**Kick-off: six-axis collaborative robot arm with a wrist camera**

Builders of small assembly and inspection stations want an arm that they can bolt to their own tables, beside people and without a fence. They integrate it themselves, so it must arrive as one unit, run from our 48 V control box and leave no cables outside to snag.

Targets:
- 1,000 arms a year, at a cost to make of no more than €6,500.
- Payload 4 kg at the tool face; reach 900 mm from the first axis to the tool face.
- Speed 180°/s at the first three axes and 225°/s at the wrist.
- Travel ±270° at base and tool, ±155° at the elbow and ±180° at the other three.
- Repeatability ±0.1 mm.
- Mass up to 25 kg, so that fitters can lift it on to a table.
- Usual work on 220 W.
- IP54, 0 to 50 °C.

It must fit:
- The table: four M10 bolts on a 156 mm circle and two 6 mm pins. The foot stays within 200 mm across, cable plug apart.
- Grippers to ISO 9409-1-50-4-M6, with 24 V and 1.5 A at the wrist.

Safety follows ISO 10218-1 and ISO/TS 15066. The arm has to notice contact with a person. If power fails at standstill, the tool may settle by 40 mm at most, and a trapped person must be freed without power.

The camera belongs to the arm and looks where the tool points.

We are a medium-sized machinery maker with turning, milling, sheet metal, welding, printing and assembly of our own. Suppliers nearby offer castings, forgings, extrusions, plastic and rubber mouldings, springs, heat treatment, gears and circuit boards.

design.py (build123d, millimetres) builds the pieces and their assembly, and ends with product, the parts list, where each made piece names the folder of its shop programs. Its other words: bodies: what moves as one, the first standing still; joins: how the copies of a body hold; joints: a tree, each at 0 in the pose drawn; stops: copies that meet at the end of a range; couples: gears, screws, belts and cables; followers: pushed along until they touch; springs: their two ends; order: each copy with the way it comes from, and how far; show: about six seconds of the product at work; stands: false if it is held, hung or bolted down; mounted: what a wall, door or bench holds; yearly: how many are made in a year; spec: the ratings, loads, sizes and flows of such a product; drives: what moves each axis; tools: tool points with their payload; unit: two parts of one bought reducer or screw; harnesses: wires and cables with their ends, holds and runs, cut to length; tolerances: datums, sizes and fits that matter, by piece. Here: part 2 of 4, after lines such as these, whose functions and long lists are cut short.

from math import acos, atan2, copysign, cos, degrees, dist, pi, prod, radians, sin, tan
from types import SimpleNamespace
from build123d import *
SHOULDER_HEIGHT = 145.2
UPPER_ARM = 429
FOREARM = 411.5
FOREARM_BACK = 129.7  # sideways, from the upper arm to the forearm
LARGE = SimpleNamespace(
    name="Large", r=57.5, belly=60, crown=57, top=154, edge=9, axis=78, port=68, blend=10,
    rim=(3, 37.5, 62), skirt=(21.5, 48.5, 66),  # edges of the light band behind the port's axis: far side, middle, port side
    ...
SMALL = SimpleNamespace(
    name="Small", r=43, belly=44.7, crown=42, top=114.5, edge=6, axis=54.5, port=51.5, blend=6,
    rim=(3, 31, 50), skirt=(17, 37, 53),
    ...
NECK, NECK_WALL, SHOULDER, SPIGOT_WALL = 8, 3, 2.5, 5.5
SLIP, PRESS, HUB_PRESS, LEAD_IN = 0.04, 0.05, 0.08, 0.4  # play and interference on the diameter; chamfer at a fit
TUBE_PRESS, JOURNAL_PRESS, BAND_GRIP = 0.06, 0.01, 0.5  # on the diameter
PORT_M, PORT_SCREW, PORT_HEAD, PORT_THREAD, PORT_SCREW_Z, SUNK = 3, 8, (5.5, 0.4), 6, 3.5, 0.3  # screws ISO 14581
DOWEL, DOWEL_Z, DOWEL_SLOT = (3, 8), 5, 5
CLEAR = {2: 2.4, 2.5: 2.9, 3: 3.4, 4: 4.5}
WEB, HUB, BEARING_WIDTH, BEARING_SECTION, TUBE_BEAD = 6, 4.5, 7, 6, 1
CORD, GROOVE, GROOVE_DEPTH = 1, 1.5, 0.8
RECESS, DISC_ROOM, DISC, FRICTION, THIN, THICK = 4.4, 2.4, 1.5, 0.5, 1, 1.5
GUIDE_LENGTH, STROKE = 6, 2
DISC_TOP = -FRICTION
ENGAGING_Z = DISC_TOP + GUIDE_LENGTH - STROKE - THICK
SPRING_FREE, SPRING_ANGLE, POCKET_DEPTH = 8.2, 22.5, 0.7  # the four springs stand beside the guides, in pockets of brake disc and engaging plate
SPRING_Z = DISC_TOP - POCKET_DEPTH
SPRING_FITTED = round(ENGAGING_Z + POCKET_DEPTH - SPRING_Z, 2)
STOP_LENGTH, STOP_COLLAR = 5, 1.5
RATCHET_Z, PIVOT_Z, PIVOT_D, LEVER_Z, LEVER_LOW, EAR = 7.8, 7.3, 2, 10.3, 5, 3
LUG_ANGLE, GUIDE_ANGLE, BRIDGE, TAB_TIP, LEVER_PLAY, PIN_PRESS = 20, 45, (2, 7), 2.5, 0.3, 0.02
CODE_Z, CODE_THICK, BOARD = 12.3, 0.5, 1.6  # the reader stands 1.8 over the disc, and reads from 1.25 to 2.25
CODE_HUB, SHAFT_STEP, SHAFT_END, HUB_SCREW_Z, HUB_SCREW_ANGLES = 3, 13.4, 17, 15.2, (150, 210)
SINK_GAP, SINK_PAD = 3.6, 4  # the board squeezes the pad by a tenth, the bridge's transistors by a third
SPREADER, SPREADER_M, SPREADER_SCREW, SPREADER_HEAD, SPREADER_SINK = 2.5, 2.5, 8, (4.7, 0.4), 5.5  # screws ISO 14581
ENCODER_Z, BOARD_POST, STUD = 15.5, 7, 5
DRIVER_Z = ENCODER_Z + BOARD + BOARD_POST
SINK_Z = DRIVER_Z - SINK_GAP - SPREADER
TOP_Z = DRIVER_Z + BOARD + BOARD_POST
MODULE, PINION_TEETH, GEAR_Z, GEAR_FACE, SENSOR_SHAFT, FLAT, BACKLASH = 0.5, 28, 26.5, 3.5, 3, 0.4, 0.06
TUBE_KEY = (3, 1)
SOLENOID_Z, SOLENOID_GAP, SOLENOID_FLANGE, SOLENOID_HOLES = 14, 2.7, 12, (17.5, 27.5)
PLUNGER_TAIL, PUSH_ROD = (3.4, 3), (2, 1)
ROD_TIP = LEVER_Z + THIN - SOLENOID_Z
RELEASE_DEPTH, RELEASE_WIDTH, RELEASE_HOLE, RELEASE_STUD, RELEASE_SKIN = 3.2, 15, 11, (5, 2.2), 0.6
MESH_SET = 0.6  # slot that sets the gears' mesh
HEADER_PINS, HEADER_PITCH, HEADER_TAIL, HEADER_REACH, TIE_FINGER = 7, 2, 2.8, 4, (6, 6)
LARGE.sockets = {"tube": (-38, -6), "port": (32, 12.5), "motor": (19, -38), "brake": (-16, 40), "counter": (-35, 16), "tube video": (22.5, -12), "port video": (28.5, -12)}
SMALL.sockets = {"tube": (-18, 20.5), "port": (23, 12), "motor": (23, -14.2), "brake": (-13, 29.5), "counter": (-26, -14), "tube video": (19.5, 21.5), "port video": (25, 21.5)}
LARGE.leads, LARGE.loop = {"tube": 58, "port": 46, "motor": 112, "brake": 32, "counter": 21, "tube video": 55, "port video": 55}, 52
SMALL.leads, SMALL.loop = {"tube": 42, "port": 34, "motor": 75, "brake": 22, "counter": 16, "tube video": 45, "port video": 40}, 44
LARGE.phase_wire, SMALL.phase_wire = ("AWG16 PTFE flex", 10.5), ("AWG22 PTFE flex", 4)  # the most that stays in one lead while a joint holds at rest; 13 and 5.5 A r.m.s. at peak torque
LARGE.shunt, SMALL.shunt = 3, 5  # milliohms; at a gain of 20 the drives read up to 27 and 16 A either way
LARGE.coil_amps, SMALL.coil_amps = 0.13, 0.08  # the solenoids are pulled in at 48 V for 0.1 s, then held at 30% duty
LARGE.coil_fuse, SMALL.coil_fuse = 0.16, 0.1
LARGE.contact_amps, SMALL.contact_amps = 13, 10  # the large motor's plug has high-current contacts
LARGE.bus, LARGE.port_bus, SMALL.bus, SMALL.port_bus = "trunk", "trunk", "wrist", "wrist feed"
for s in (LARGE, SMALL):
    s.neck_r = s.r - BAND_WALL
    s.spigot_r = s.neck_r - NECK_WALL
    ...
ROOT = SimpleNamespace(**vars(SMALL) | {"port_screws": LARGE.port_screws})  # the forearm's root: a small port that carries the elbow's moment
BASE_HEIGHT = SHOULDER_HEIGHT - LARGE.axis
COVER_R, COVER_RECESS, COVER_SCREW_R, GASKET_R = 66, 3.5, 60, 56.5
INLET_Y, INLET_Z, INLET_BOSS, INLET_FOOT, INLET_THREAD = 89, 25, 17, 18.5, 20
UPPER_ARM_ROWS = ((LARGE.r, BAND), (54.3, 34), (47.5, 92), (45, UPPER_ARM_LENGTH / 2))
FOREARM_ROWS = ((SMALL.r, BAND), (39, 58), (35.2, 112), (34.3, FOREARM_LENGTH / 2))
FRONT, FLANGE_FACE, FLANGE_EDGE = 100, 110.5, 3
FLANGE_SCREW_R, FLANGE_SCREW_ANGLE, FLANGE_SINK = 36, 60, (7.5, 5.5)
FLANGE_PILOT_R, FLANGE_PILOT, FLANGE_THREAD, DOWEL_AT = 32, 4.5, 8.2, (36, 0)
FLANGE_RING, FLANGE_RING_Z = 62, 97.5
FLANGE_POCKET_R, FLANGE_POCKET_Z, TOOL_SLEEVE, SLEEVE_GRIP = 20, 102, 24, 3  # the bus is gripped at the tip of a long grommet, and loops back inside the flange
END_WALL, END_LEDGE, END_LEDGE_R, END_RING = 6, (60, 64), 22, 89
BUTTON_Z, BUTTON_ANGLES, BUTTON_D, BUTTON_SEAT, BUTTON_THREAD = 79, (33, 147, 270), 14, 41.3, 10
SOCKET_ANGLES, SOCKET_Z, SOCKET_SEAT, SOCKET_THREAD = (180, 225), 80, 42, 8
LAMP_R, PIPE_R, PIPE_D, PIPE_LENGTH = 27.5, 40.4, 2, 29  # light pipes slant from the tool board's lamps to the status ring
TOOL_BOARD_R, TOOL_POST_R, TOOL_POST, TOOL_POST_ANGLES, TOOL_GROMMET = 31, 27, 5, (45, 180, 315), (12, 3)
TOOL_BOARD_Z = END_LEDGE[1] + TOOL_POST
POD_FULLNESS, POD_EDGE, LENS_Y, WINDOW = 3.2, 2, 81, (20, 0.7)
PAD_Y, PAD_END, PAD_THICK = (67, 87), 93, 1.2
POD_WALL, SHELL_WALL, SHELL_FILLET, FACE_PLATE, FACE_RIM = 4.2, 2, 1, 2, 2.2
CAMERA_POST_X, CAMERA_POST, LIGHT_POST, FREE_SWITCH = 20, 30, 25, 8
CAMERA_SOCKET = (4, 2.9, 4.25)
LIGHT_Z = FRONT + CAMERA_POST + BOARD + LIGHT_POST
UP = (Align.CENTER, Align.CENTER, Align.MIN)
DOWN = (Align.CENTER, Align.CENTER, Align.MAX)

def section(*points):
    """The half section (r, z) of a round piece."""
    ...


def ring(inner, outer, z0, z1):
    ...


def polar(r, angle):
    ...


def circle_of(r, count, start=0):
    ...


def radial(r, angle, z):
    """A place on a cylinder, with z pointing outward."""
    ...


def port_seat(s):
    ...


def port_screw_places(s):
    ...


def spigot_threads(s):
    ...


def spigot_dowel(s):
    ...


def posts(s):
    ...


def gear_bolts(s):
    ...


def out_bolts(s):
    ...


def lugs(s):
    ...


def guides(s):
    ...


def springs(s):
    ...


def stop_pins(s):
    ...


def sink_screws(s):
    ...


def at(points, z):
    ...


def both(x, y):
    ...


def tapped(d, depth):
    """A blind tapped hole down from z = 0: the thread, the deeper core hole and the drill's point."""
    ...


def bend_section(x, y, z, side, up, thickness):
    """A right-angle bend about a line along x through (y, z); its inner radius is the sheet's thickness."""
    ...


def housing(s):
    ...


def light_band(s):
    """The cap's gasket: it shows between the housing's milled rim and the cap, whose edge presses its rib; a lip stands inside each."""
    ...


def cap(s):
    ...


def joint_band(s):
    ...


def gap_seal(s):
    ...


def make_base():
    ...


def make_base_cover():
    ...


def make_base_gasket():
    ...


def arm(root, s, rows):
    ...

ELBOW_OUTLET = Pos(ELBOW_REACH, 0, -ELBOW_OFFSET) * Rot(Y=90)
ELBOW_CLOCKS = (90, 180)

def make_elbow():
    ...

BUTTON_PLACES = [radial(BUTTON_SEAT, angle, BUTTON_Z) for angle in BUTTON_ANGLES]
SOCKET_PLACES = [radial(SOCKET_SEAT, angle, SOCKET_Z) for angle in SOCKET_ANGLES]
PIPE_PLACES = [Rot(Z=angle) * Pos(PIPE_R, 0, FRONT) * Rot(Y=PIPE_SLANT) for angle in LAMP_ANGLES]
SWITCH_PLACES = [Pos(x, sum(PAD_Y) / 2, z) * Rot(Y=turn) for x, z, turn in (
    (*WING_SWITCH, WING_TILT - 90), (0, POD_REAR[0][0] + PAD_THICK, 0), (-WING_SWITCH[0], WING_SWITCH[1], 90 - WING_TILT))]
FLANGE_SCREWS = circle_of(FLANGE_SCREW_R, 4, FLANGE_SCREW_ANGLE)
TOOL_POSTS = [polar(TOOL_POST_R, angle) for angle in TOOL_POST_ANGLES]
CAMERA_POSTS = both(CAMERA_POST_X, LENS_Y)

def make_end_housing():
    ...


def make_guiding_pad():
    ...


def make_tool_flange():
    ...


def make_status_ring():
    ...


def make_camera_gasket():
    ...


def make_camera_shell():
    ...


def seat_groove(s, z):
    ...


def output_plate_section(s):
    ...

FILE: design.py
def output_plate(s):
    groove = (s.rings[0] + CORD) / 2
    with BuildPart() as part:
        revolve(section(*output_plate_section(s)))
        revolve(ring(groove - GROOVE / 2, groove + GROOVE / 2, WEB - GROOVE_DEPTH, WEB), mode=Mode.SUBTRACT)
        revolve(seat_groove(s, s.front_ring_z), mode=Mode.SUBTRACT)
        with Locations(*at(out_bolts(s), WEB)):
            Hole(CLEAR[s.gear_m] / 2)
        with Locations(*spigot_threads(s)):
            add(tapped(PORT_M, PORT_THREAD), mode=Mode.SUBTRACT)
        with Locations(spigot_dowel(s)):
            CounterBoreHole(DOWEL[0] / 2 - 0.1, (DOWEL[0] - PIN_PRESS) / 2, SPIGOT_WALL, SPIGOT_WALL + 0.6)
    return part.part


def bearing_plate_section(s):
    eye, rim = s.race_r - 3.5, s.gear_r - SLIP / 2
    return ((s.race_r, s.rear_bearing, LEAD_IN), (s.race_r + 2, s.rear_bearing, LEAD_IN), (s.race_r + 2, s.gear_end), (rim, s.gear_end),
            (rim, s.seat, LEAD_IN), (eye, s.seat), (eye, s.lip), (s.race_r, s.lip))


def bearing_plate(s):
    groove = (s.rings[1] + CORD) / 2
    with BuildPart() as part:
        revolve(section(*bearing_plate_section(s)))
        revolve(ring(groove - GROOVE / 2, groove + GROOVE / 2, s.gear_end, s.gear_end + GROOVE_DEPTH), mode=Mode.SUBTRACT)
        revolve(seat_groove(s, s.rear_ring_z), mode=Mode.SUBTRACT)
        with Locations(*at(gear_bolts(s), s.seat)):
            Hole(CLEAR[s.gear_m] / 2)
    return part.part


def cable_tube_section(s):
    seat = s.tube_r + 0.25 + TUBE_PRESS / 2
    return ((s.bore / 2, -HUB - 1, 1), (s.tube_r + 1.5, -HUB - 1), (s.tube_r + 1.5, -HUB), (seat, -HUB), (seat, -1.5), (s.tube_r, -0.5),
            (s.tube_r, s.tube_end, 0.5), (s.bore / 2, s.tube_end, 0.5))


def cable_tube(s):
    with BuildPart() as part:
        revolve(section(*cable_tube_section(s)))
        revolve(ring(s.gear_seat_r, s.tube_r, s.ledge + GEAR_Z, s.ledge + GEAR_Z + GEAR_FACE + 0.2), mode=Mode.SUBTRACT)  # the gear snaps in behind a bead
        with Locations((0, s.gear_seat_r, s.ledge + GEAR_Z)):  # slot for the gear's key
            Box(TUBE_KEY[0], 4, GEAR_FACE + TUBE_BEAD, align=UP, mode=Mode.SUBTRACT)
    return part.part


def motor_shaft_section(s):
    start, socket, r = s.rear_bearing + BEARING_WIDTH, s.stack_z + s.stack, s.shaft / 2
    bore, end, nose = s.tube_r + 1, s.ledge + SHAFT_END, s.journal / 2 + 1.6
    return ((s.journal / 2 - 0.5, start, LEAD_IN), (nose, start, LEAD_IN), (nose, s.seat + 0.8), (s.rotor_bore / 2 + 1, s.seat + 0.8), (s.rotor_bore / 2 + 1, s.stack_z),
            ((s.rotor_bore - SLIP) / 2, s.stack_z), ((s.rotor_bore - SLIP) / 2, socket + 2, 0.2), (r + 1, socket + 2), (r + 1, s.ledge + RATCHET_Z),
            (r, s.ledge + RATCHET_Z), (r, s.ledge + SHAFT_STEP, LEAD_IN), (s.code_seat_r, s.ledge + SHAFT_STEP), (s.code_seat_r, end, 0.3),
            (bore, end), (bore, socket - 1), (s.journal / 2 - 0.5, socket - 1))


def motor_shaft(s):
    groove, clip = s.circlip
    with BuildPart() as part:
        revolve(section(*motor_shaft_section(s)))
        revolve(ring(groove / 2, s.shaft, s.ledge + RATCHET_Z + THICK, s.ledge + RATCHET_Z + THICK + clip + 0.1), mode=Mode.SUBTRACT)
        with Locations(*at(circle_of(s.shaft / 2 + 1, 2, 90), s.ledge + RATCHET_Z)):  # the ratchet's two flats
            Box(s.shaft, 4, SHAFT_END - RATCHET_Z, align=UP, mode=Mode.SUBTRACT)
    return part.part


# ---- Brake
def brake_disc(s):
    with BuildPart() as part:
        with BuildSketch():
            Circle(s.disc_r)
            Circle(s.shaft / 2 + 1.8, mode=Mode.SUBTRACT)
            with Locations(*guides(s)):
                Circle(s.guide_m / 2 + 0.1, mode=Mode.SUBTRACT)
        extrude(amount=DISC)
        with Locations(*at(springs(s), DISC)):
            Cylinder(s.spring_pocket / 2, POCKET_DEPTH, align=DOWN, mode=Mode.SUBTRACT)
    return part.part


def friction_ring(s):
    with BuildPart() as part:
        revolve(ring(s.eye_r, s.disc_r, 0, FRICTION))
    return part.part


def preload_outline(s):
    with BuildSketch() as sketch:
        Circle(s.disc_r)
        with PolarLocations(s.lug_r - 3, 4, LUG_ANGLE):
            SlotCenterToCenter(6, s.lug_width)
        fillet([v for v in sketch.vertices() if abs(Vector(v).length - s.disc_r) < 0.01 and abs(v.Y) > 0.01], 1.5)
        with Locations((s.pivot_x, 0)):
            Rectangle(2 * EAR, 2 * (s.arm_y + LEVER_PLAY))
        Circle(s.eye_r, mode=Mode.SUBTRACT)
        with Locations(*lugs(s)):
            Circle(CLEAR[s.m] / 2, mode=Mode.SUBTRACT)
    return sketch.sketch


def preload_plate(s):
    root = s.arm_y + LEVER_PLAY
    with BuildPart() as part:
        extrude(preload_outline(s), amount=THIN)
        for side in (1, -1):  # the lever's pivot ears
            extrude(bend_section(s.pivot_x - EAR, side * root, 2 * THIN, side, -1, THIN), amount=2 * EAR, dir=(1, 0, 0))
            with BuildSketch(Plane.XZ.offset(-side * (root + THIN))):
                with Locations((s.pivot_x, PIVOT_Z)):
                    Circle(EAR)
                    Rectangle(2 * EAR, PIVOT_Z - 2 * THIN, align=(Align.CENTER, Align.MAX))
                    Circle((PIVOT_D - PIN_PRESS) / 2, mode=Mode.SUBTRACT)
            extrude(amount=THIN, dir=(0, side, 0))
    return part.part


def engaging_plate(s):
    with BuildPart() as part:
        with BuildSketch():
            Circle(s.arm_y + 2)
            Circle(s.shaft / 2 + 1.8, mode=Mode.SUBTRACT)
            with Locations(*guides(s)):
                Circle(s.guide_hole / 2, mode=Mode.SUBTRACT)
            with Locations(*stop_pins(s)):
                Circle(s.stop_shank / 2, mode=Mode.SUBTRACT)
        extrude(amount=THICK)
        with Locations(*at(springs(s), 0)):
            Cylinder(s.spring_pocket / 2, POCKET_DEPTH, align=UP, mode=Mode.SUBTRACT)
    return part.part


def stop_pin_section(s, shank, end):
    """A pin on a collar, with its shank down to that height."""
    collar, top = s.stop_collar / 2, THICK + STOP_COLLAR
    return ((shank / 2, end), (shank / 2, THICK), (collar, THICK), (collar, top, 0.2), (s.stop_d / 2, top, 0.2), (s.stop_d / 2, STOP_LENGTH, 0.2), (0, STOP_LENGTH))


def stop_pin(s):
    r, height = s.stop_head[0] / 2, s.stop_head[1]
    with BuildPart() as part:
        revolve(section((0, -height), (r, -height), (r, 0), *stop_pin_section(s, s.stop_shank, 0)))
    return part.part


def ratchet(s):
    root = s.stop_r - s.stop_d / 2 - 0.8
    with BuildSketch() as bore:
        Circle(s.shaft / 2 + 0.1)
        Rectangle(s.shaft + 1, s.shaft - 2 + 0.2, mode=Mode.INTERSECT)
    with BuildPart() as part:
        with BuildSketch() as outline:
            Circle(root)
            with PolarLocations(0, 4, 45):
                Polygon((root - 2, -5), (s.tip_r, -1.3), (s.tip_r, 1.3), (root - 2, 5), align=None)
            fillet([v for v in outline.vertices() if abs(v.Y) > 0.01], 1)
            add(bore.sketch, mode=Mode.SUBTRACT)
        extrude(amount=THICK)
    return part.part


def lever_arm_outline(s):
    """One arm of the U-lever, from its pivot to the nose that bears on the engaging plate: (x, height)."""
    with BuildSketch() as sketch:
        with Locations((s.pivot_x - EAR, LEVER_LOW)):
            Rectangle(2 * EAR - s.pivot_x, LEVER_Z - THIN - LEVER_LOW, align=Align.MIN)
        with Locations((0, ENGAGING_Z + THICK + 2.5)):
            Circle(2.5)
    return sketch.sketch


def lever(s):
    bend_z, (start, width) = LEVER_Z - THIN, (s.pivot_x - BRIDGE[0], BRIDGE[1])
    with BuildPart() as part:
        with Locations((start + width / 2, 0, LEVER_Z)):
            Box(width, 2 * (s.arm_y - THIN), THIN, align=UP)
        for side in (1, -1):
            extrude(bend_section(start, side * (s.arm_y - THIN), bend_z, side, 1, THIN), amount=width, dir=(1, 0, 0))
            with BuildSketch(Plane.XZ.offset(-side * s.arm_y)):
                add(lever_arm_outline(s))
                with Locations((s.pivot_x, PIVOT_Z)):
                    Circle(PIVOT_D / 2 + 0.05, mode=Mode.SUBTRACT)
            extrude(amount=THIN, dir=(0, side, 0))
        extrude(bend_section(-EAR, s.arm_y + 2 * THIN, bend_z, -1, 1, THIN), amount=2 * EAR, dir=(1, 0, 0))  # the solenoid's tab
        with Locations((0, s.arm_y + 2 * THIN, LEVER_Z)):
            Box(2 * EAR, s.tab, THIN, align=(Align.CENTER, Align.MIN, Align.MIN))
    return part.part


def brake_spring(s):
    with BuildPart() as part:
        revolve(ring(s.spring_d / 2 - s.spring_wire, s.spring_d / 2, 0, SPRING_FITTED))
    return part.part


# ---- Boards, counting gears and top plate
def joint_board(s):
    with BuildPart() as part:
        with BuildSketch():
            Circle(s.board_r)
            with Locations((s.board_flat + 20, 0)):  # the cables pass here
                Rectangle(40, 2 * s.board_r, mode=Mode.SUBTRACT)
            with Locations((0, s.solenoid_y - 4.5 + 20)):  # the solenoid passes here
                RectangleRounded(s.solenoid[0] + 2, 40, 1.5, mode=Mode.SUBTRACT)
            Circle(s.tube_r + 1, mode=Mode.SUBTRACT)
            with Locations(*posts(s)):
                Circle(s.m / 2 + 0.1, mode=Mode.SUBTRACT)
            with Locations(s.header_at):
                with GridLocations(0, HEADER_PITCH, 1, HEADER_PINS):
                    Circle(0.4, mode=Mode.SUBTRACT)
        extrude(amount=BOARD)
    return part.part


def reader_board(s):
    """The encoder board leaves room for the code disc's hub and the cooling boss."""
    with BuildPart() as part:
        add(joint_board(s))
        with BuildSketch():
            Circle(s.code_seat_r + CODE_HUB + 0.8)
            with Locations((s.sink_at[0], s.sink_at[1] - 5)):
                RectangleRounded(s.sink[0] + 2.5, s.sink[1] + 12.5, 1.5)
        extrude(amount=BOARD, mode=Mode.SUBTRACT)
    return part.part


def heat_spreader(s):
    """It reaches from the housing's boss over the encoder board, and carries the thermal pad under the whole bridge."""
    with BuildSketch() as covered:
        for place, size in ((s.sink_at, s.sink), (s.bridge_at, s.pad)):
            with Locations(place):
                Rectangle(*size)
    box = covered.sketch.bounding_box()
    with BuildPart() as part:
        with BuildSketch():
            with Locations(box.center()):
                RectangleRounded(box.size.X, box.size.Y, 2)
        extrude(amount=SPREADER)
        with Locations(*at(sink_screws(s), SPREADER)):
            CounterSinkHole(CLEAR[SPREADER_M] / 2, SPREADER_SINK / 2, counter_sink_angle=90)
    return part.part


def make_tool_board():
    with BuildPart() as part:
        with BuildSketch():
            Circle(TOOL_BOARD_R)
            Circle(TOOL_GROMMET[0] / 2, mode=Mode.SUBTRACT)  # with the grommet out, the bus plug passes
            with Locations(*TOOL_POSTS):
                Circle(1.35, mode=Mode.SUBTRACT)
        extrude(amount=BOARD)
    return part.part


def make_light_board():
    with BuildPart() as part:
        with BuildSketch():
            RectangleRounded(2 * CAMERA_POST_X + 8, 24, 4)
            Circle(8.5, mode=Mode.SUBTRACT)
            with Locations(*both(CAMERA_POST_X, 0)):
                Circle(1.35, mode=Mode.SUBTRACT)
        extrude(amount=BOARD)
    return part.part


def keyed_bore(s):
    """A key, and three pads between which the rim bends as it passes the tube's bead."""
    with BuildSketch() as sketch:
        Circle(s.tube_r + 0.3)
        with PolarLocations(s.gear_seat_r - HUB_PRESS / 2 + 1, 3, 30):
            Rectangle(2, 2, mode=Mode.SUBTRACT)
        with Locations((0, s.gear_seat_r - TUBE_KEY[1] + 2)):
            Rectangle(TUBE_KEY[0], 4, mode=Mode.SUBTRACT)
    return sketch.sketch


def flatted_bore():
    r = (SENSOR_SHAFT - HUB_PRESS) / 2
    with BuildSketch() as sketch:
        Circle(r)
        with Locations((0, r - FLAT + 1)):
            Rectangle(SENSOR_SHAFT, 2, mode=Mode.SUBTRACT)
    return sketch.sketch


def spur_gear(teeth, bore):
    """A 20 degree involute gear; the pair turns nothing but the encoder's shaft."""
    pitch_r = MODULE * teeth / 2
    base_r, root_r, tip_r = pitch_r * cos(radians(20)), pitch_r - 1.25 * MODULE, pitch_r + MODULE

    def flank(r):
        roll = acos(min(base_r / r, 1))
        return degrees((pi * MODULE / 2 - BACKLASH) / (2 * pitch_r) + tan(radians(20)) - radians(20) - tan(roll) + roll)

    with BuildPart() as part:
        with BuildSketch():
            with BuildLine():
                for middle in [k * 360 / teeth for k in range(teeth)]:
                    rise, fall = (ThreePointArc(*[polar(r, middle + side * flank(r)) for r in (root_r, pitch_r, tip_r)]) for side in (-1, 1))
                    Line(rise @ 1, fall @ 1)
                    Line(fall @ 0, polar(root_r, middle + 360 / teeth - flank(root_r)))
            make_face()
            add(bore, mode=Mode.SUBTRACT)
        extrude(amount=GEAR_FACE)
    return part.part


def top_plate_outline(s):
    with BuildSketch() as sketch:
        Circle(10)
        with Locations(*[Rot(Z=angle) * Pos(s.post_r / 2, 0) for angle in s.post_angles]):
            SlotCenterToCenter(s.post_r, 2 * s.m + 1)
        with Locations((s.sensor_x / 2, 0)):
            SlotCenterToCenter(-s.sensor_x, 13)
        Rectangle(SOLENOID_FLANGE, s.solenoid_y - 2 * THICK, align=(Align.CENTER, Align.MIN))
        Rectangle(s.board_flat - 2 * THICK, TIE_FINGER[0], align=(Align.MIN, Align.CENTER))
        Circle(s.grommet[0] / 2, mode=Mode.SUBTRACT)
        Rectangle(12, s.grommet[1] + 1, rotation=sum(s.post_angles[-2:]) / 2, align=(Align.MIN, Align.CENTER), mode=Mode.SUBTRACT)  # the cables slip out here
        with Locations((s.sensor_x, 0)):
            SlotCenterToCenter(MESH_SET, 6.1, mode=Mode.SUBTRACT)
        with Locations(*posts(s)):
            Circle(CLEAR[s.m] / 2, mode=Mode.SUBTRACT)
    return sketch.sketch


def down_flange(y, width, drop):
    """A flange bent down from a plate, with its outer face at y."""
    with BuildPart() as part:
        extrude(bend_section(-width / 2, y - 2 * THICK, -THICK, 1, 1, THICK), amount=width, dir=(1, 0, 0))
        with Locations((0, y, -THICK)):
            Box(width, THICK, drop - THICK, align=(Align.CENTER, Align.MAX, Align.MAX))
    return part.part


def top_plate(s):
    with BuildPart() as part:
        extrude(top_plate_outline(s), amount=THICK)
        add(down_flange(s.solenoid_y, SOLENOID_FLANGE, TOP_Z - SOLENOID_Z))  # carries the solenoid
        add(down_flange(s.board_flat, *TIE_FINGER), rotation=(0, 0, -90))  # the port's cables are tied to it
        with BuildSketch(Plane.XZ.offset(-s.solenoid_y)):
            with Locations(*[(0, z - TOP_Z) for z in SOLENOID_HOLES]):
                Circle(CLEAR[2] / 2)
        extrude(amount=THICK, mode=Mode.SUBTRACT)
    return part.part

# ---- Bought units
def wave_generator(s):
    """Ordered with a hollow shaft that carries both input bearings and the motor shaft."""
    r, end = (s.journal + JOURNAL_PRESS) / 2, s.stack_z + s.stack - 2
    bore, stub, rear = s.journal / 2 - 3, (s.journal + PRESS) / 2 - 0.5, s.rear_bearing + BEARING_WIDTH - 0.2
    with BuildPart() as part:
        revolve(section((bore, WEB - BEARING_WIDTH), (r, WEB - BEARING_WIDTH, LEAD_IN), (r, WEB), (r + 1.5, WEB), (r + 1.5, WEB + 1), (s.cup_r - 0.6, WEB + 1),
                        (s.cup_r - 0.6, s.spline_z + 1), (r + 1.5, s.spline_z + 1), (r + 1.5, s.rear_bearing), (r, s.rear_bearing), (r, rear),
                        (stub, rear), (stub, end, LEAD_IN), (bore, end)))
    return part.part


def flexspline(s):
    rim, brim = s.gear_r - SLIP / 2, s.spline_r + 1
    with BuildPart() as part:
        revolve(section((s.cup_r - 0.5, WEB + 0.5), (s.cup_r, WEB + 0.5), (s.cup_r, s.gear_end - 1.5), (brim, s.gear_end - 1.5), (brim, s.brim_z), (rim, s.brim_z),
                        (rim, s.gear_end), (brim, s.gear_end), (brim, s.gear_end - 1), (s.cup_r - 0.5, s.gear_end - 1)))
        with Locations(*at(gear_bolts(s), s.gear_end)):
            Hole(CLEAR[s.gear_m] / 2)
    return part.part


def circular_spline(s):
    with BuildPart() as part:
        revolve(section((s.cup_r + 0.1, WEB), (s.spline_r, WEB, LEAD_IN), (s.spline_r, s.spline_z), (s.cup_r + 0.1, s.spline_z)))
        with Locations(*at(out_bolts(s), s.spline_z)):
            Hole(CLEAR[s.gear_m] / 2)
    return part.part


def roller_track(s, r):
    middle = (s.spline_z + s.brim_z) / 2 + 2
    return (r, middle - 3), (r + 3, middle), (r, middle + 3)


def output_bearing_inner(s):
    with BuildPart() as part:
        revolve(section((s.cup_r + 1, s.spline_z), (s.spline_r, s.spline_z), *roller_track(s, s.spline_r), (s.spline_r, s.brim_z - 1), (s.cup_r + 1, s.brim_z - 1)))
        with Locations(*at(out_bolts(s), s.spline_z)):
            Cylinder(s.gear_m / 2, s.out_screw + 1.5 - s.spline_z, align=UP, mode=Mode.SUBTRACT)
    return part.part


def output_bearing_outer(s):
    inner, rim = s.spline_r + 0.05, s.gear_r - SLIP / 2
    with BuildPart() as part:
        revolve(section((rim, s.spline_z + 1), (inner, s.spline_z + 1), *roller_track(s, inner), (inner, s.brim_z), (rim, s.brim_z)))
        with Locations(*at(gear_bolts(s), s.brim_z)):
            Hole(CLEAR[s.gear_m] / 2)
    return part.part


def bearing_inner(s):
    with BuildPart() as part:
        revolve(ring(s.journal / 2, s.journal / 2 + 1.9, 0, BEARING_WIDTH))
        with Locations((0, 0, BEARING_WIDTH / 2)):
            Torus(s.race_r - BEARING_SECTION / 2, 1.82, mode=Mode.SUBTRACT)
    return part.part


def bearing_outer(s):
    seal, lip = s.race_r - 1.8, s.journal / 2 + 1.95
    with BuildPart() as part:
        revolve(section((lip, 0.4), (seal, 0.4), (seal, 0), (s.race_r, 0, LEAD_IN), (s.race_r, BEARING_WIDTH, LEAD_IN), (seal, BEARING_WIDTH),
                        (seal, BEARING_WIDTH - 0.4), (lip, BEARING_WIDTH - 0.4)))
        with Locations((0, 0, BEARING_WIDTH / 2)):
            Torus(s.race_r - BEARING_SECTION / 2, 1.8)
    return part.part


def wave_washer(outside, bore, sheet, height, _):
    wave = (height - sheet) / 2
    rims = [Edge.make_spline([(*polar(d / 2, a), wave * (1 + cos(radians(3 * a)))) for a in range(0, 360, 10)], periodic=True) for d in (bore, outside)]
    with BuildPart() as part:
        extrude(Face.make_surface_from_curves(*rims), amount=sheet, dir=(0, 0, 1))
    return part.part


def o_ring(bore):
    with BuildPart() as part:
        Torus((bore + CORD) / 2, CORD / 2)
    return part.part


def stator(s):
    inner, outer, end = s.air_gap / 2, (s.stator - SLIP) / 2, s.stator_z + s.stator_length
    with BuildPart() as part:
        revolve(section((inner + 1.5, s.stator_z, 1), (outer - 2, s.stator_z, 1), (outer - 2, end, 1), (inner + 1.5, end, 1)))
        with Locations((0, 0, s.stator_z)):
            with PolarLocations((inner + outer) / 2, 18, 10):  # gaps between the eighteen coils
                Box(outer - inner, 0.8, s.stator_length, align=UP, mode=Mode.SUBTRACT)
        revolve(ring(inner, outer, s.stack_z, s.stack_z + s.stack))
    return part.part


def rotor(s):
    with BuildPart() as part:
        revolve(ring(s.rotor_bore / 2, s.air_gap / 2 - 0.5, s.stack_z, s.stack_z + s.stack))
        with Locations((0, 0, s.stack_z)):
            with PolarLocations(s.air_gap / 2 - 0.5, 16, 5):  # gaps between the sixteen magnets
                Box(4, 0.6, s.stack, align=UP, mode=Mode.SUBTRACT)
    return part.part


def circlip(s):
    groove, thickness = s.circlip
    with BuildPart() as part:
        with BuildSketch():
            with Locations((-0.6, 0)):
                Circle(groove / 2 + 2.4)
            with Locations((groove / 2 + 1.9, 3), (groove / 2 + 1.9, -3)):
                Circle(2.2)
                Circle(1, mode=Mode.SUBTRACT)
            Circle(groove / 2, mode=Mode.SUBTRACT)
            Rectangle(groove, 1.8, align=(Align.MIN, Align.CENTER), mode=Mode.SUBTRACT)
        extrude(amount=thickness)
    return part.part


def hub_screws(s):
    return [radial(s.code_seat_r + CODE_HUB, angle, HUB_SCREW_Z - CODE_Z) for angle in HUB_SCREW_ANGLES]


def code_disc(s):
    hub, top, recess, step = s.code_seat_r + CODE_HUB, SHAFT_END - CODE_Z, s.shaft / 2 + 0.1, SHAFT_STEP - CODE_Z
    with BuildPart() as part:
        revolve(section((s.code_seat_r, step, 0.3), (recess, step), (recess, 0), (s.code_r, 0), (s.code_r, CODE_THICK),
                        (hub, CODE_THICK), (hub, top), (s.code_seat_r, top)))
        with Locations(*hub_screws(s)):
            Cylinder(2 / 2, CODE_HUB + 1, align=DOWN, mode=Mode.SUBTRACT)
    return part.part


def make_hub_screw():
    with BuildPart() as part:
        revolve(section((0, -CODE_HUB), (1, -CODE_HUB, 0.24), (1, 0), (0, 0)))
        with BuildSketch():
            RegularPolygon(0.45, 6, major_radius=False)
        extrude(amount=-1.2, mode=Mode.SUBTRACT)
    return part.part


def thermal_pad(s):
    with BuildPart() as part:
        Box(*s.pad, SINK_PAD, align=UP)
    return part.part


def guide_screw(s):
    with BuildPart() as part:
        Cylinder(s.guide_m / 2, s.guide_thread, align=DOWN)
        Cylinder(s.guide_d / 2, GUIDE_LENGTH, align=UP)
        with Locations((0, 0, GUIDE_LENGTH)):
            Cylinder(s.guide_head[0] / 2, s.guide_head[1], align=UP)
        with BuildSketch(Plane.XY.offset(GUIDE_LENGTH + s.guide_head[1])):
            RegularPolygon(s.guide_d / 4, 6, major_radius=False)
        extrude(amount=-s.guide_m / 2, mode=Mode.SUBTRACT)
    return part.part


def nut(d, flats, height):
    corner = 0.58 * flats
    with BuildPart() as part:
        with BuildSketch():
            RegularPolygon(flats / 2, 6, major_radius=False)
        extrude(amount=height)
        revolve(section((d / 2, 0), (corner, 0, height / 6), (corner, height, height / 6), (d / 2, height)), mode=Mode.INTERSECT)
    return part.part


def plunger_ends(s):
    """Heights in the solenoid of the plunger's pole face and of its shoulder."""
    return 0.3 * s.solenoid[2], s.solenoid[2] - STROKE - 2


def solenoid(s):
    (width, depth, length), rod, tail = s.solenoid, PUSH_ROD[0] / 2 + 0.1, PLUNGER_TAIL[0] / 2 + 0.05
    bore, (pole, back) = s.plunger_d / 2 + 0.1, plunger_ends(s)
    with BuildPart() as part:
        with Locations((0, depth / 2 - s.solenoid_axis, 0)):
            Box(width, depth, length, align=UP)
            with Locations((0, 2, 1)):
                Box(width, depth, length - 2, align=UP, mode=Mode.SUBTRACT)
        Cylinder(depth - s.solenoid_axis - 0.6, length, align=UP)
        revolve(section((0, 0), (rod, 0), (rod, pole), (bore, pole), (bore, back + STROKE), (tail, back + STROKE), (tail, length), (0, length)), mode=Mode.SUBTRACT)
        with Locations(*[Pos(0, -s.solenoid_axis, z - SOLENOID_Z) * Rot(X=90) for z in SOLENOID_HOLES]):
            Cylinder(2 / 2, 2, align=DOWN, mode=Mode.SUBTRACT)
    return part.part


def plunger(s):
    rod, tail, end = PUSH_ROD[0] / 2, PLUNGER_TAIL[0] / 2, s.tail_end
    r, (pole, back) = s.plunger_d / 2, plunger_ends(s)
    with BuildPart() as part:
        revolve(section((rod + 0.05, pole), (r, pole), (r, back), (tail, back), (tail, end), (rod, end), (rod, end - 6), (rod + 0.05, end - 6)))
        with Locations(*at(both(2.5, 0), end)):  # flats by which it is held while the nut is locked
            Box(2, 4, 2.5, align=DOWN, mode=Mode.SUBTRACT)
    return part.part


def push_rod(s):
    r, length = PUSH_ROD[0] / 2, s.rod_length
    with BuildPart() as part:
        with Locations((0, 0, r)):
            Cylinder(r, length - r, align=UP)
            Sphere(r)
        with Locations((0, 0, length)):
            Box(0.4, 2 * r, 0.8, align=DOWN, mode=Mode.SUBTRACT)
    return part.part


def make_turn_encoder():
    with BuildPart() as part:
        revolve(section((1.55, -3.4), (3, -3.4), (3, 0), (6.5, 0), (6.5, 6, 0.5), (0, 6), (0, 3), (1.55, 3)))
    return part.part


def make_turn_encoder_shaft():
    end = GEAR_Z - TOP_Z - THICK
    with BuildPart() as part:
        revolve(section((0, end), (SENSOR_SHAFT / 2, end, 0.3), (SENSOR_SHAFT / 2, 2.95), (0, 2.95)))
        with Locations((0, SENSOR_SHAFT / 2 - FLAT + 1, end)):
            Box(4, 2, GEAR_FACE, align=UP, mode=Mode.SUBTRACT)
    return part.part


def make_encoder_nut():
    with BuildPart() as part:
        with BuildSketch():
            RegularPolygon(4, 6, major_radius=False)
            Circle(3, mode=Mode.SUBTRACT)
        extrude(amount=-1.6)
    return part.part


def make_stacking_header():
    with BuildPart() as part:
        Box(HEADER_PITCH, HEADER_PITCH * HEADER_PINS, HEADER_PITCH, align=DOWN)
        with Locations((0, 0, HEADER_TAIL)):
            with GridLocations(0, HEADER_PITCH, 1, HEADER_PINS):
                Box(0.5, 0.5, HEADER_TAIL + HEADER_PITCH + HEADER_REACH, align=DOWN)
    return part.part


def make_stacking_socket():
    with BuildPart() as part:
        Box(HEADER_PITCH, HEADER_PITCH * HEADER_PINS, HEADER_REACH + 0.3, align=UP)
        with GridLocations(0, HEADER_PITCH, 1, HEADER_PINS):
            Box(0.5, 0.5, HEADER_TAIL, align=DOWN)
            with Locations((0, 0, 0.3)):
                Box(0.5, 0.5, HEADER_REACH, align=UP, mode=Mode.SUBTRACT)
    return part.part


def grommet(sizes):
    hole, bore = sizes[0] / 2, sizes[1] / 2
    with BuildPart() as part:
        revolve(section((bore, -1.5), (hole + 1.5, -1.5, 0.5), (hole + 1.5, 0), (hole, 0), (hole, THICK), (hole + 1.5, THICK),
                        (hole + 1.5, THICK + 1.5, 0.5), (bore, THICK + 1.5)))
    return part.part


def standoff(d, length):
    with BuildPart() as part:
        with BuildSketch():
            RegularPolygon(d / 2 + 1.25, 6, major_radius=False, rotation=30)
        extrude(amount=length)
        Cylinder(d / 2, STUD, align=DOWN)
        with Locations((0, 0, length)):
            Hole(d / 2, min(length - 1, 6))
    return part.part


def cap_screw(d, length):
    head, key = {2: (3.8, 1.5), 2.5: (4.5, 2), 3: (5.5, 2.5), 4: (7, 3)}[d]
    with BuildPart() as part:
        revolve(section((0, -length), (d / 2, -length, 0.12 * d), (d / 2, 0), (head / 2, 0), (head / 2, d, 0.08 * d), (0, d)))
        with BuildSketch(Plane.XY.offset(d)):
            RegularPolygon(key / 2, 6, major_radius=False)
        extrude(amount=-0.55 * d, mode=Mode.SUBTRACT)
    return part.part


def sunk_screw(d, length, head_d, rim):
    head, socket = head_d / 2, {2.5: 1.2, 3: 1.4}[d]
    with BuildPart() as part:
        revolve(section((0, rim - length), (d / 2, rim - length, 0.3), (d / 2, d / 2 - head), (head, 0), (head, rim), (0, rim)))
        with BuildSketch(Plane.XY.offset(rim)):  # socket T8 or T10
            Circle(socket)
            with PolarLocations(socket + 0.15, 6):
                Circle(0.4 * socket, mode=Mode.SUBTRACT)
        extrude(amount=-0.8, mode=Mode.SUBTRACT)
    return part.part


def make_cover_screw():
    with BuildPart() as part:
        revolve(section((0, -6), (1.5, -6, 0.36), (1.5, 0), (2.85, 0), (2.85, 0.25), (2.6, 0.66), (1.15, 1.65), (0, 1.65)))
        with BuildSketch(Plane.XY.offset(1.65)):
            RegularPolygon(1, 6, major_radius=False)
        extrude(amount=-1, mode=Mode.SUBTRACT)
    return part.part


def dowel(d, length):
    with BuildPart() as part:
        revolve(section((0, 0), (d / 2, 0, 0.1 * d), (d / 2, length, 0.1 * d), (0, length)))
    return part.part


def make_inlet_connector():
    with BuildPart() as part:
        revolve(section((0, -10), (INLET_THREAD / 2, -10, 1), (INLET_THREAD / 2, 0), (11.5, 0), (11.5, 20, 0.8), (9.5, 20), (9.5, 8), (0, 8)))
        with BuildSketch():
            RegularPolygon(12.5, 6, major_radius=False)
        extrude(amount=4)
        with Locations(*at([(0, 0), *circle_of(5, 6)], 8)):
            Cylinder(1, 9, align=UP)
    return part.part


def tool_socket(pins):
    with BuildPart() as part:
        revolve(section((0, -7), (SOCKET_THREAD / 2, -7, 0.4), (SOCKET_THREAD / 2, 0), (5.5, 0), (5.5, 7, 0.5), (4, 7), (4, 1.5), (2.7, 1.5), (2.7, 6), (0, 6)))
        with Locations(*at(circle_of(1.8, pins), 6)):
            Hole(0.4, 4)
    return part.part


def make_button():
    r = BUTTON_D / 2
    with BuildPart() as part:
        revolve(section((0, -8), (BUTTON_THREAD / 2, -8, 0.4), (BUTTON_THREAD / 2, 0), (r, 0), (r, 2.4, 0.7), (r - 2, 2.4, 0.5), (r - 2, 1.4),
                        (r - 3, 1.4), (r - 3, 2.2, 0.4), (0, 2.2)))
    return part.part


def make_light_pipe():
    with BuildPart() as part:
        revolve(section((0, -0.5 - PIPE_LENGTH), (PIPE_D / 2, -0.5 - PIPE_LENGTH, 0.3), (PIPE_D / 2, -0.5), (0, -0.5)))
    return part.part


def make_guiding_switch():
    with BuildPart() as part:
        revolve(section((0, 0), (2, 0), (2, 0.6), (FREE_SWITCH / 2, 0.6), (FREE_SWITCH / 2, POD_WALL - PAD_THICK), (5, POD_WALL - PAD_THICK), (5, 8), (0, 8)))
    return part.part


def make_camera():
    with BuildPart() as part:
        with BuildSketch():
            RectangleRounded(2 * CAMERA_POST_X + 8, 26, 3)
            with Locations(*both(CAMERA_POST_X, 0)):
                Circle(1.35, mode=Mode.SUBTRACT)
        extrude(amount=BOARD)
        Box(20, 20, 14, align=UP)
        revolve(section((0, 14), (7.5, 14), (7.5, 34, 0.5), (6, 34), (4, 32), (0, 32)))
        with Locations((0, -8, 0)):
            Box(*CAMERA_SOCKET, align=DOWN)  # socket JST SH
    return part.part


def make_lens_window():
    with BuildPart() as part:
        Cylinder(WINDOW[0] / 2, WINDOW[1], align=DOWN)
    return part.part


# ---- The pieces that come in several sizes
def make_large_housing():
    return housing(LARGE)


def make_large_cap():
    return cap(LARGE)


def make_large_light_band():
    return light_band(LARGE)


def make_large_gap_seal():
    return gap_seal(LARGE)


def make_large_output_plate():
    return output_plate(LARGE)


def make_large_bearing_plate():
    return bearing_plate(LARGE)


def make_large_cable_tube():
    return cable_tube(LARGE)


def make_large_motor_shaft():
    return motor_shaft(LARGE)


def make_large_wave_generator():
    return wave_generator(LARGE)


def make_large_flexspline():
    return flexspline(LARGE)


def make_large_circular_spline():
    return circular_spline(LARGE)


def make_large_output_bearing_inner_ring():
    return output_bearing_inner(LARGE)


def make_large_output_bearing_outer_ring():
    return output_bearing_outer(LARGE)


def make_large_front_bearing_inner_ring():
    return bearing_inner(LARGE)


def make_large_front_bearing_outer_ring():
    return bearing_outer(LARGE)


def make_large_rear_bearing_inner_ring():
    return bearing_inner(LARGE)


def make_large_rear_bearing_outer_ring():
    return bearing_outer(LARGE)


def make_large_wave_washer():
    return wave_washer(*LARGE.bearing_spring)


def make_large_clutch_spring():
    return wave_washer(*LARGE.clutch_spring)


def make_large_front_o_ring():
    return o_ring(LARGE.rings[0])


def make_large_rear_o_ring():
    return o_ring(LARGE.rings[1])


def make_large_front_seat_o_ring():
    return o_ring(2 * LARGE.race_r)


def make_large_rear_seat_o_ring():
    return o_ring(2 * LARGE.race_r)


def make_large_stator():
    return stator(LARGE)


def make_large_rotor():
    return rotor(LARGE)


def make_large_gear_screw():
    return cap_screw(LARGE.gear_m, LARGE.gear_screw)


def make_large_output_screw():
    return cap_screw(LARGE.gear_m, LARGE.out_screw)


def make_large_brake_disc():
    return brake_disc(LARGE)


def make_large_friction_ring():
    return friction_ring(LARGE)


def make_large_preload_plate():
    return preload_plate(LARGE)


def make_large_engaging_plate():
    return engaging_plate(LARGE)


def make_large_guide_screw():
    return guide_screw(LARGE)


def make_large_guide_nut():
    return nut(LARGE.guide_m, *LARGE.guide_nut[1:])


def make_large_brake_spring():
    return brake_spring(LARGE)


def make_large_stop_pin():
    return stop_pin(LARGE)


def make_large_brake_lever():
    return lever(LARGE)


def make_large_pivot_pin():
    return dowel(PIVOT_D, LARGE.pivot_length)


def make_large_brake_screw():
    return cap_screw(LARGE.m, 6)


def make_large_ratchet():
    return ratchet(LARGE)


def make_large_circlip():
    return circlip(LARGE)


def make_large_encoder_disc():
    return code_disc(LARGE)


def make_large_encoder_board():
    return reader_board(LARGE)


def make_large_heat_spreader():
    return heat_spreader(LARGE)


def make_large_thermal_pad():
    return thermal_pad(LARGE)


def make_large_driver_board():
    return joint_board(LARGE)


def make_large_board_standoff():
    return standoff(LARGE.m, BOARD_POST)


def make_large_cap_standoff():
    return standoff(LARGE.m, LARGE.cap_post)


def make_large_tube_gear():
    return spur_gear(LARGE.teeth, keyed_bore(LARGE))


def make_large_top_plate():
    return top_plate(LARGE)


def make_large_solenoid():
    return solenoid(LARGE)


def make_large_plunger():
    return plunger(LARGE)


def make_large_push_rod():
    return push_rod(LARGE)


def make_large_grommet():
    return grommet(LARGE.grommet)


def make_large_cap_screw():
    return cap_screw(LARGE.m, 6)


def make_small_housing():
    return housing(SMALL)


def make_small_cap():
    return cap(SMALL)


def make_small_light_band():
    return light_band(SMALL)


def make_small_gap_seal():
    return gap_seal(SMALL)


def make_small_output_plate():
    return output_plate(SMALL)


def make_small_bearing_plate():
    return bearing_plate(SMALL)


def make_small_cable_tube():
    return cable_tube(SMALL)


def make_small_motor_shaft():
    return motor_shaft(SMALL)


def make_small_wave_generator():
    return wave_generator(SMALL)


def make_small_flexspline():
    return flexspline(SMALL)


def make_small_circular_spline():
    return circular_spline(SMALL)


def make_small_output_bearing_inner_ring():
    return output_bearing_inner(SMALL)


def make_small_output_bearing_outer_ring():
    return output_bearing_outer(SMALL)


def make_small_front_bearing_inner_ring():
    return bearing_inner(SMALL)


def make_small_front_bearing_outer_ring():
    return bearing_outer(SMALL)


def make_small_rear_bearing_inner_ring():
    return bearing_inner(SMALL)


def make_small_rear_bearing_outer_ring():
    return bearing_outer(SMALL)


def make_small_wave_washer():
    return wave_washer(*SMALL.bearing_spring)


def make_small_clutch_spring():
    return wave_washer(*SMALL.clutch_spring)


def make_small_front_o_ring():
    return o_ring(SMALL.rings[0])


def make_small_rear_o_ring():
    return o_ring(SMALL.rings[1])


def make_small_front_seat_o_ring():
    return o_ring(2 * SMALL.race_r)


def make_small_rear_seat_o_ring():
    return o_ring(2 * SMALL.race_r)


def make_small_stator():
    return stator(SMALL)


def make_small_rotor():
    return rotor(SMALL)


def make_small_gear_screw():
    return cap_screw(SMALL.gear_m, SMALL.gear_screw)


def make_small_output_screw():
    return cap_screw(SMALL.gear_m, SMALL.out_screw)


def make_small_brake_disc():
    return brake_disc(SMALL)


def make_small_friction_ring():
    return friction_ring(SMALL)


def make_small_preload_plate():
    return preload_plate(SMALL)


def make_small_engaging_plate():
    return engaging_plate(SMALL)


def make_small_guide_screw():
    return guide_screw(SMALL)


def make_small_guide_nut():
    return nut(SMALL.guide_m, *SMALL.guide_nut[1:])


def make_small_brake_spring():
    return brake_spring(SMALL)


def make_small_stop_pin():
    return stop_pin(SMALL)


def make_small_brake_lever():
    return lever(SMALL)


def make_small_pivot_pin():
    return dowel(PIVOT_D, SMALL.pivot_length)


def make_small_brake_screw():
    return cap_screw(SMALL.m, 6)


def make_small_ratchet():
    return ratchet(SMALL)


def make_small_circlip():
    return circlip(SMALL)


def make_small_encoder_disc():
    return code_disc(SMALL)


def make_small_encoder_board():
    return reader_board(SMALL)


def make_small_heat_spreader():
    return heat_spreader(SMALL)


def make_small_thermal_pad():
    return thermal_pad(SMALL)


def make_small_driver_board():
    return joint_board(SMALL)


def make_small_board_standoff():
    return standoff(SMALL.m, BOARD_POST)


def make_small_cap_standoff():
    return standoff(SMALL.m, SMALL.cap_post)


def make_small_tube_gear():
    return spur_gear(SMALL.teeth, keyed_bore(SMALL))


def make_small_top_plate():
    return top_plate(SMALL)


def make_small_solenoid():
    return solenoid(SMALL)


def make_small_plunger():
    return plunger(SMALL)


def make_small_push_rod():
    return push_rod(SMALL)


def make_small_grommet():
    return grommet(SMALL.grommet)


def make_small_cap_screw():
    return cap_screw(SMALL.m, 6)


def make_large_joint_band():
    return joint_band(LARGE)


def make_small_joint_band():
    return joint_band(SMALL)


def make_upper_arm():
    return arm(LARGE, LARGE, UPPER_ARM_ROWS)


def make_forearm():
    return arm(ROOT, SMALL, FOREARM_ROWS)


def make_pinion():
    return spur_gear(PINION_TEETH, flatted_bore())


def make_output_dowel():
    return dowel(*DOWEL)


def make_arm_dowel():
    return dowel(*DOWEL)


def make_port_screw():
    return sunk_screw(PORT_M, PORT_SCREW, *PORT_HEAD)


def make_spreader_screw():
    return sunk_screw(SPREADER_M, SPREADER_SCREW, *SPREADER_HEAD)


def make_rod_nut():
    return nut(PUSH_ROD[0], 4, 1.6)


def make_solenoid_screw():
    return cap_screw(2, 3)


def make_flange_dowel():
    return dowel(*DOWEL)


def make_flange_screw():
    return cap_screw(4, 12)


def make_shell_screw():
    return cap_screw(3, 10)


def make_board_screw():
    return cap_screw(2.5, 5)


def make_tool_standoff():
    return standoff(2.5, TOOL_POST)


def make_camera_standoff():
    return standoff(2.5, CAMERA_POST)


def make_light_standoff():
    return standoff(2.5, LIGHT_POST)


def make_tool_grommet():
    hole, bore, grip = TOOL_GROMMET[0] / 2, TOOL_GROMMET[1] / 2, TOOL_SLEEVE - SLEEVE_GRIP
    with BuildPart() as part:
        add(grommet((2 * hole, 2 * hole - 4)))
        revolve(section((hole - 2, THICK), (hole, THICK), (bore + 1.5, TOOL_SLEEVE), (bore, TOOL_SLEEVE), (bore, grip), (bore + 0.7, grip - 2)))
    return part.part


def make_flange_o_ring():
    return o_ring(FLANGE_RING)


def make_digital_socket():
    return tool_socket(8)


def make_analogue_socket():
    return tool_socket(5)


def frame(origin, z, x):
    return Plane(origin, x, z).location


def joint(name, size, place, case, output, angle, travel):
    return SimpleNamespace(name=name, size=size, place=place, case=case, output=output, angle=angle, travel=travel)


ARM_X = -LARGE.port - LARGE.axis
ELBOW_Z = SHOULDER_HEIGHT + UPPER_ARM
FOREARM_X = ARM_X + FOREARM_BACK
WRIST_X = FOREARM_X - SMALL.axis - SMALL.port
TOOL_Z = ELBOW_Z + SMALL.axis + SMALL.port
JOINTS = J1, J2, J3, J4, J5, J6 = (
    joint("J1", LARGE, frame((0, 0, BASE_HEIGHT), (0, 0, 1), (-1, 0, 0)), "shoulder", "base", 0, 270),
    joint("J2", LARGE, frame((-LARGE.port, 0, SHOULDER_HEIGHT), (-1, 0, 0), (0, 0, 1)), "upper arm", "shoulder", 0, 180),
    joint("J3", LARGE, frame((-LARGE.port, 0, ELBOW_Z), (-1, 0, 0), (0, 0, -1)), "upper arm", "forearm", -90, 155),
    joint("J4", SMALL, frame((FOREARM_X - SMALL.axis, -FOREARM, ELBOW_Z), (1, 0, 0), (0, 1, 0)), "forearm", "wrist 1", -90, 180),
    joint("J5", SMALL, frame((WRIST_X, -FOREARM, ELBOW_Z + SMALL.axis), (0, 0, -1), (1, 0, 0)), "wrist 1", "wrist 2", -90, 180),
    joint("J6", SMALL, frame((WRIST_X, -FOREARM - SMALL.axis, TOOL_Z), (0, 1, 0), (0, 0, -1)), "wrist 2", "hand", 0, 270))
HAND = frame((WRIST_X, -FOREARM, TOOL_Z), (0, -1, 0), (1, 0, 0))
LINKS = ("base", "shoulder", "upper arm", "forearm", "wrist 1", "wrist 2", "hand")
# The ten ports from the base outward: size, place (x toward the dowel), link, band
OUTPUTS = [j.place * Rot(Z=j.size.clock) for j in JOINTS]
PORTS = ((LARGE, OUTPUTS[0], "base", "Base band-1"), (LARGE, OUTPUTS[1], "shoulder", "Large joint band-1"),
         (LARGE, J2.place * port_seat(LARGE), "upper arm", "Large joint band-2"), (LARGE, J3.place * port_seat(LARGE), "upper arm", "Large joint band-3"),
         (LARGE, OUTPUTS[2], "forearm", "Large joint band-4"), (ROOT, J3.place * Rot(Z=90) * ELBOW_OUTLET * Rot(Z=ELBOW_CLOCKS[1]), "forearm", "Small joint band-1"),
         (SMALL, J4.place * port_seat(SMALL), "forearm", "Small joint band-2"), (SMALL, OUTPUTS[3], "wrist 1", "Small joint band-3"),
         (SMALL, OUTPUTS[4], "wrist 2", "Small joint band-4"), (SMALL, OUTPUTS[5], "hand", "Small joint band-5"))
ARM_DOWELS = [PORTS[k][1] * spigot_dowel(PORTS[k][0]) * Pos(Z=-SPIGOT_WALL) for k in (2, 3, 5, 6)]

def layout(s):
    """Every piece of one joint: what carries it, and its places in the joint's frame. Names in lower case take the size's name before them."""
    h, here, under = s.ledge, [Location()], Rot(X=180)
    plate = h + TOP_Z + THICK

    def on_posts(z):
        return [Rot(Z=angle) * Pos(s.post_r, 0, z) for angle in s.post_angles]

    return {
        "housing": ("case", here), "cap": ("case", here), "light band": ("case", here), "stator": ("case", here),
        "flexspline": ("case", here), "output bearing outer ring": ("case", here), "bearing plate": ("case", here),
        "circular spline": ("output", here), "output bearing inner ring": ("output", here), "cable tube": ("output", here),
        "output plate": ("output", [Rot(Z=s.clock)]), "Output dowel": ("output", [Rot(Z=s.clock) * spigot_dowel(s) * Pos(Z=-SPIGOT_WALL)]),
        "wave generator": ("rotor", here), "motor shaft": ("rotor", here), "rotor": ("rotor", here),
        "front bearing inner ring": ("rotor", [Pos(Z=WEB - BEARING_WIDTH)]), "front bearing outer ring": ("output", [Pos(Z=WEB - BEARING_WIDTH)]),
        "rear bearing inner ring": ("rotor", [Pos(Z=s.rear_bearing)]), "rear bearing outer ring": ("case", [Pos(Z=s.rear_bearing)]),
        "wave washer": ("case", [Pos(Z=s.rear_bearing + BEARING_WIDTH)]),
        "front O-ring": ("output", [Pos(Z=WEB - GROOVE_DEPTH / 2)]), "rear O-ring": ("case", [Pos(Z=s.gear_end + GROOVE_DEPTH / 2)]),
        "front seat O-ring": ("output", [Pos(Z=s.front_ring_z)]), "rear seat O-ring": ("case", [Pos(Z=s.rear_ring_z)]),
        "gear screw": ("case", [place * under for place in at(gear_bolts(s), s.spline_z + 1)]),
        "output screw": ("output", [place * under for place in at(out_bolts(s), 0)]),
        "gap seal": ("output", [Pos(Z=NECK)]),
        "clutch spring": ("case", [Pos(Z=h - RECESS)]),
        "brake disc": ("case", [Pos(Z=h + DISC_TOP - DISC)]), "friction ring": ("case", [Pos(Z=h + DISC_TOP)]), "preload plate": ("case", [Pos(Z=h)]),
        "brake screw": ("case", at(lugs(s), h + THIN)),
        "guide screw": ("case", at(guides(s), h + DISC_TOP)), "brake spring": ("case", at(springs(s), h + SPRING_Z)),
        "guide nut": ("case", [place * under for place in at(guides(s), h + DISC_TOP - DISC)]),
        "engaging plate": ("brake", [Pos(Z=h + ENGAGING_Z)]), "stop pin": ("brake", at(stop_pins(s), h + ENGAGING_Z)),
        "brake lever": ("lever", [Pos(Z=h)]), "pivot pin": ("case", [Pos(s.pivot_x, s.pivot_length / 2, h + PIVOT_Z) * Rot(X=90)]),
        "ratchet": ("rotor", [Pos(Z=h + RATCHET_Z)]), "circlip": ("rotor", [Pos(Z=h + RATCHET_Z + THICK + 0.05)]), "encoder disc": ("rotor", [Pos(Z=h + CODE_Z)]),
        "Hub screw": ("rotor", [Pos(Z=h + CODE_Z) * place for place in hub_screws(s)]),
        "heat spreader": ("case", [Pos(Z=h + SINK_Z)]), "Spreader screw": ("case", at(sink_screws(s), h + SINK_Z + SPREADER - SPREADER_HEAD[1])),
        "thermal pad": ("case", at([s.bridge_at], h + SINK_Z + SPREADER)),
        "encoder board": ("case", [Pos(Z=h + ENCODER_Z)]), "board standoff": ("case", on_posts(h + ENCODER_Z + BOARD) + on_posts(h + DRIVER_Z + BOARD)),
        "Stacking socket": ("case", at([s.header_at], h + ENCODER_Z + BOARD)),
        "driver board": ("case", [Pos(Z=h + DRIVER_Z)]), "Stacking header": ("case", at([s.header_at], h + DRIVER_Z)),
        "tube gear": ("output", [Pos(Z=h + GEAR_Z)]), "Pinion": ("pinion", [Pos(s.sensor_x, 0, h + GEAR_Z) * Rot(Z=180 / PINION_TEETH)]),
        "Turn encoder": ("case", [Pos(s.sensor_x, 0, plate)]), "Turn encoder shaft": ("pinion", [Pos(s.sensor_x, 0, plate) * Rot(Z=180 / PINION_TEETH)]),
        "Encoder nut": ("case", [Pos(s.sensor_x, 0, h + TOP_Z)]),
        "top plate": ("case", [Pos(Z=h + TOP_Z)]), "grommet": ("case", [Pos(Z=h + TOP_Z)]),
        "solenoid": ("case", [Pos(0, s.rod_y, h + SOLENOID_Z)]), "plunger": ("plunger", [Pos(0, s.rod_y, h + SOLENOID_Z)]),
        "push rod": ("plunger", [Pos(0, s.rod_y, h + SOLENOID_Z + ROD_TIP)]), "Rod nut": ("plunger", [Pos(0, s.rod_y, h + SOLENOID_Z + s.tail_end)]),
        "Solenoid screw": ("case", [Pos(0, s.solenoid_y - THICK, h + z) * Rot(X=90) for z in SOLENOID_HOLES]),
        "Release button": ("case", [Pos(0, s.rod_y, s.top - RELEASE_DEPTH)]),
        "cap standoff": ("case", on_posts(plate)), "cap screw": ("case", on_posts(s.cap_seat + s.cap_wall))}


LARGE.layout, SMALL.layout = layout(LARGE), layout(SMALL)


def named(s, kind):
    return kind if kind[0].isupper() else f"{s.name} {kind}"


def fitted(piece, kind, size=None):
    """The copies of a piece in all joints, or in all of one size."""
    return [j.place * place * piece for j in JOINTS if size is None or j.size is size for place in j.size.layout[kind][1]]


def every(j, *kinds):
    """The names of a joint's copies of these kinds."""
    names = []
    for kind in kinds:
        count, before = len(j.size.layout[kind][1]), (int(j.name[1]) - 1) % (6 if kind[0].isupper() else 3)
        names += [f"{named(j.size, kind)}-{before * count + k + 1}" for k in range(count)]
    return names


def one(j, kind):
    return every(j, kind)[0]


def numbered(name, count, start=0):
    return [f"{name}-{start + k + 1}" for k in range(count)]


def port_screws(k):
    return numbered("Port screw", PORTS[k][0].port_screws, sum(port[0].port_screws for port in PORTS[:k]))


def point(place, x, y, z):
    return [round(v, 3) for v in (place * Pos(x, y, z)).position]


def way(place, x, y, z):
    return [round(v, 4) for v in (place * Pos(x, y, z)).position - place.position]


def copies(piece, places, place=Location()):
    return [place * spot * piece for spot in places]


if __name__ == "__main__":
    assembly = Compound(children=[
        Location() * make_base(),  # Base-1
        Pos(Z=COVER_RECESS - THICK) * make_base_cover(),  # Base cover-1
        Pos(Z=COVER_RECESS) * make_base_gasket(),  # Base gasket-1
        *copies(make_cover_screw(), [place * Rot(X=180) for place in at(circle_of(COVER_SCREW_R, 4, 45), COVER_RECESS - THICK)]),  # Cover screw
        radial(INLET_Y, 90, INLET_Z) * make_inlet_connector(),  # Inlet connector-1
        PORTS[2][1] * make_upper_arm(),  # Upper arm-1
        J3.place * Rot(Z=90) * make_elbow(),  # Elbow-1
        PORTS[5][1] * make_forearm(),  # Forearm-1
        *copies(make_arm_dowel(), ARM_DOWELS),  # Arm dowel
        PORTS[0][1] * make_large_joint_band(),  # Base band-1
        *copies(make_large_joint_band(), [port[1] for port in PORTS[1:5]]),  # Large joint band
        *copies(make_small_joint_band(), [port[1] for port in PORTS[5:]]),  # Small joint band
        *copies(make_port_screw(), [place * spot for size, place, *_ in PORTS for spot in port_screw_places(size)]),  # Port screw
        HAND * make_end_housing(),  # End housing-1
        HAND * make_tool_flange(),  # Tool flange-1
        HAND * Pos(Z=FLANGE_RING_Z) * make_flange_o_ring(),  # Flange O-ring-1
        HAND * Pos(*DOWEL_AT, FRONT - DOWEL[1] / 2) * make_flange_dowel(),  # Flange dowel-1
        *copies(make_flange_screw(), at(FLANGE_SCREWS, FLANGE_FACE - FLANGE_SINK[1]), HAND),  # Flange screw
        *copies(make_button(), BUTTON_PLACES, HAND),  # Button
        HAND * SOCKET_PLACES[0] * make_digital_socket(),  # Digital socket-1
        HAND * SOCKET_PLACES[1] * make_analogue_socket(),  # Analogue socket-1
        *copies(make_light_pipe(), PIPE_PLACES, HAND),  # Light pipe
        HAND * Pos(Z=FRONT) * make_status_ring(),  # Status ring-1
        *copies(make_tool_standoff(), at(TOOL_POSTS, END_LEDGE[1]), HAND),  # Tool standoff
        HAND * Pos(Z=TOOL_BOARD_Z) * make_tool_board(),  # Tool board-1
        HAND * Pos(Z=TOOL_BOARD_Z + (BOARD - THICK) / 2) * make_tool_grommet(),  # Tool grommet-1
        *copies(make_board_screw(), at(TOOL_POSTS, TOOL_BOARD_Z + BOARD) + at(CAMERA_POSTS, LIGHT_Z + BOARD), HAND),  # Board screw
        HAND * make_guiding_pad(),  # Guiding pad-1
        *copies(make_guiding_switch(), SWITCH_PLACES, HAND),  # Guiding switch
        *copies(make_camera_standoff(), at(CAMERA_POSTS, FRONT), HAND),  # Camera standoff
        HAND * Pos(0, LENS_Y, FRONT + CAMERA_POST) * make_camera(),  # Camera-1
        *copies(make_light_standoff(), at(CAMERA_POSTS, FRONT + CAMERA_POST + BOARD), HAND),  # Light standoff
        HAND * Pos(0, LENS_Y, LIGHT_Z) * make_light_board(),  # Light board-1
        HAND * make_camera_gasket(),  # Camera gasket-1
        HAND * make_camera_shell(),  # Camera shell-1
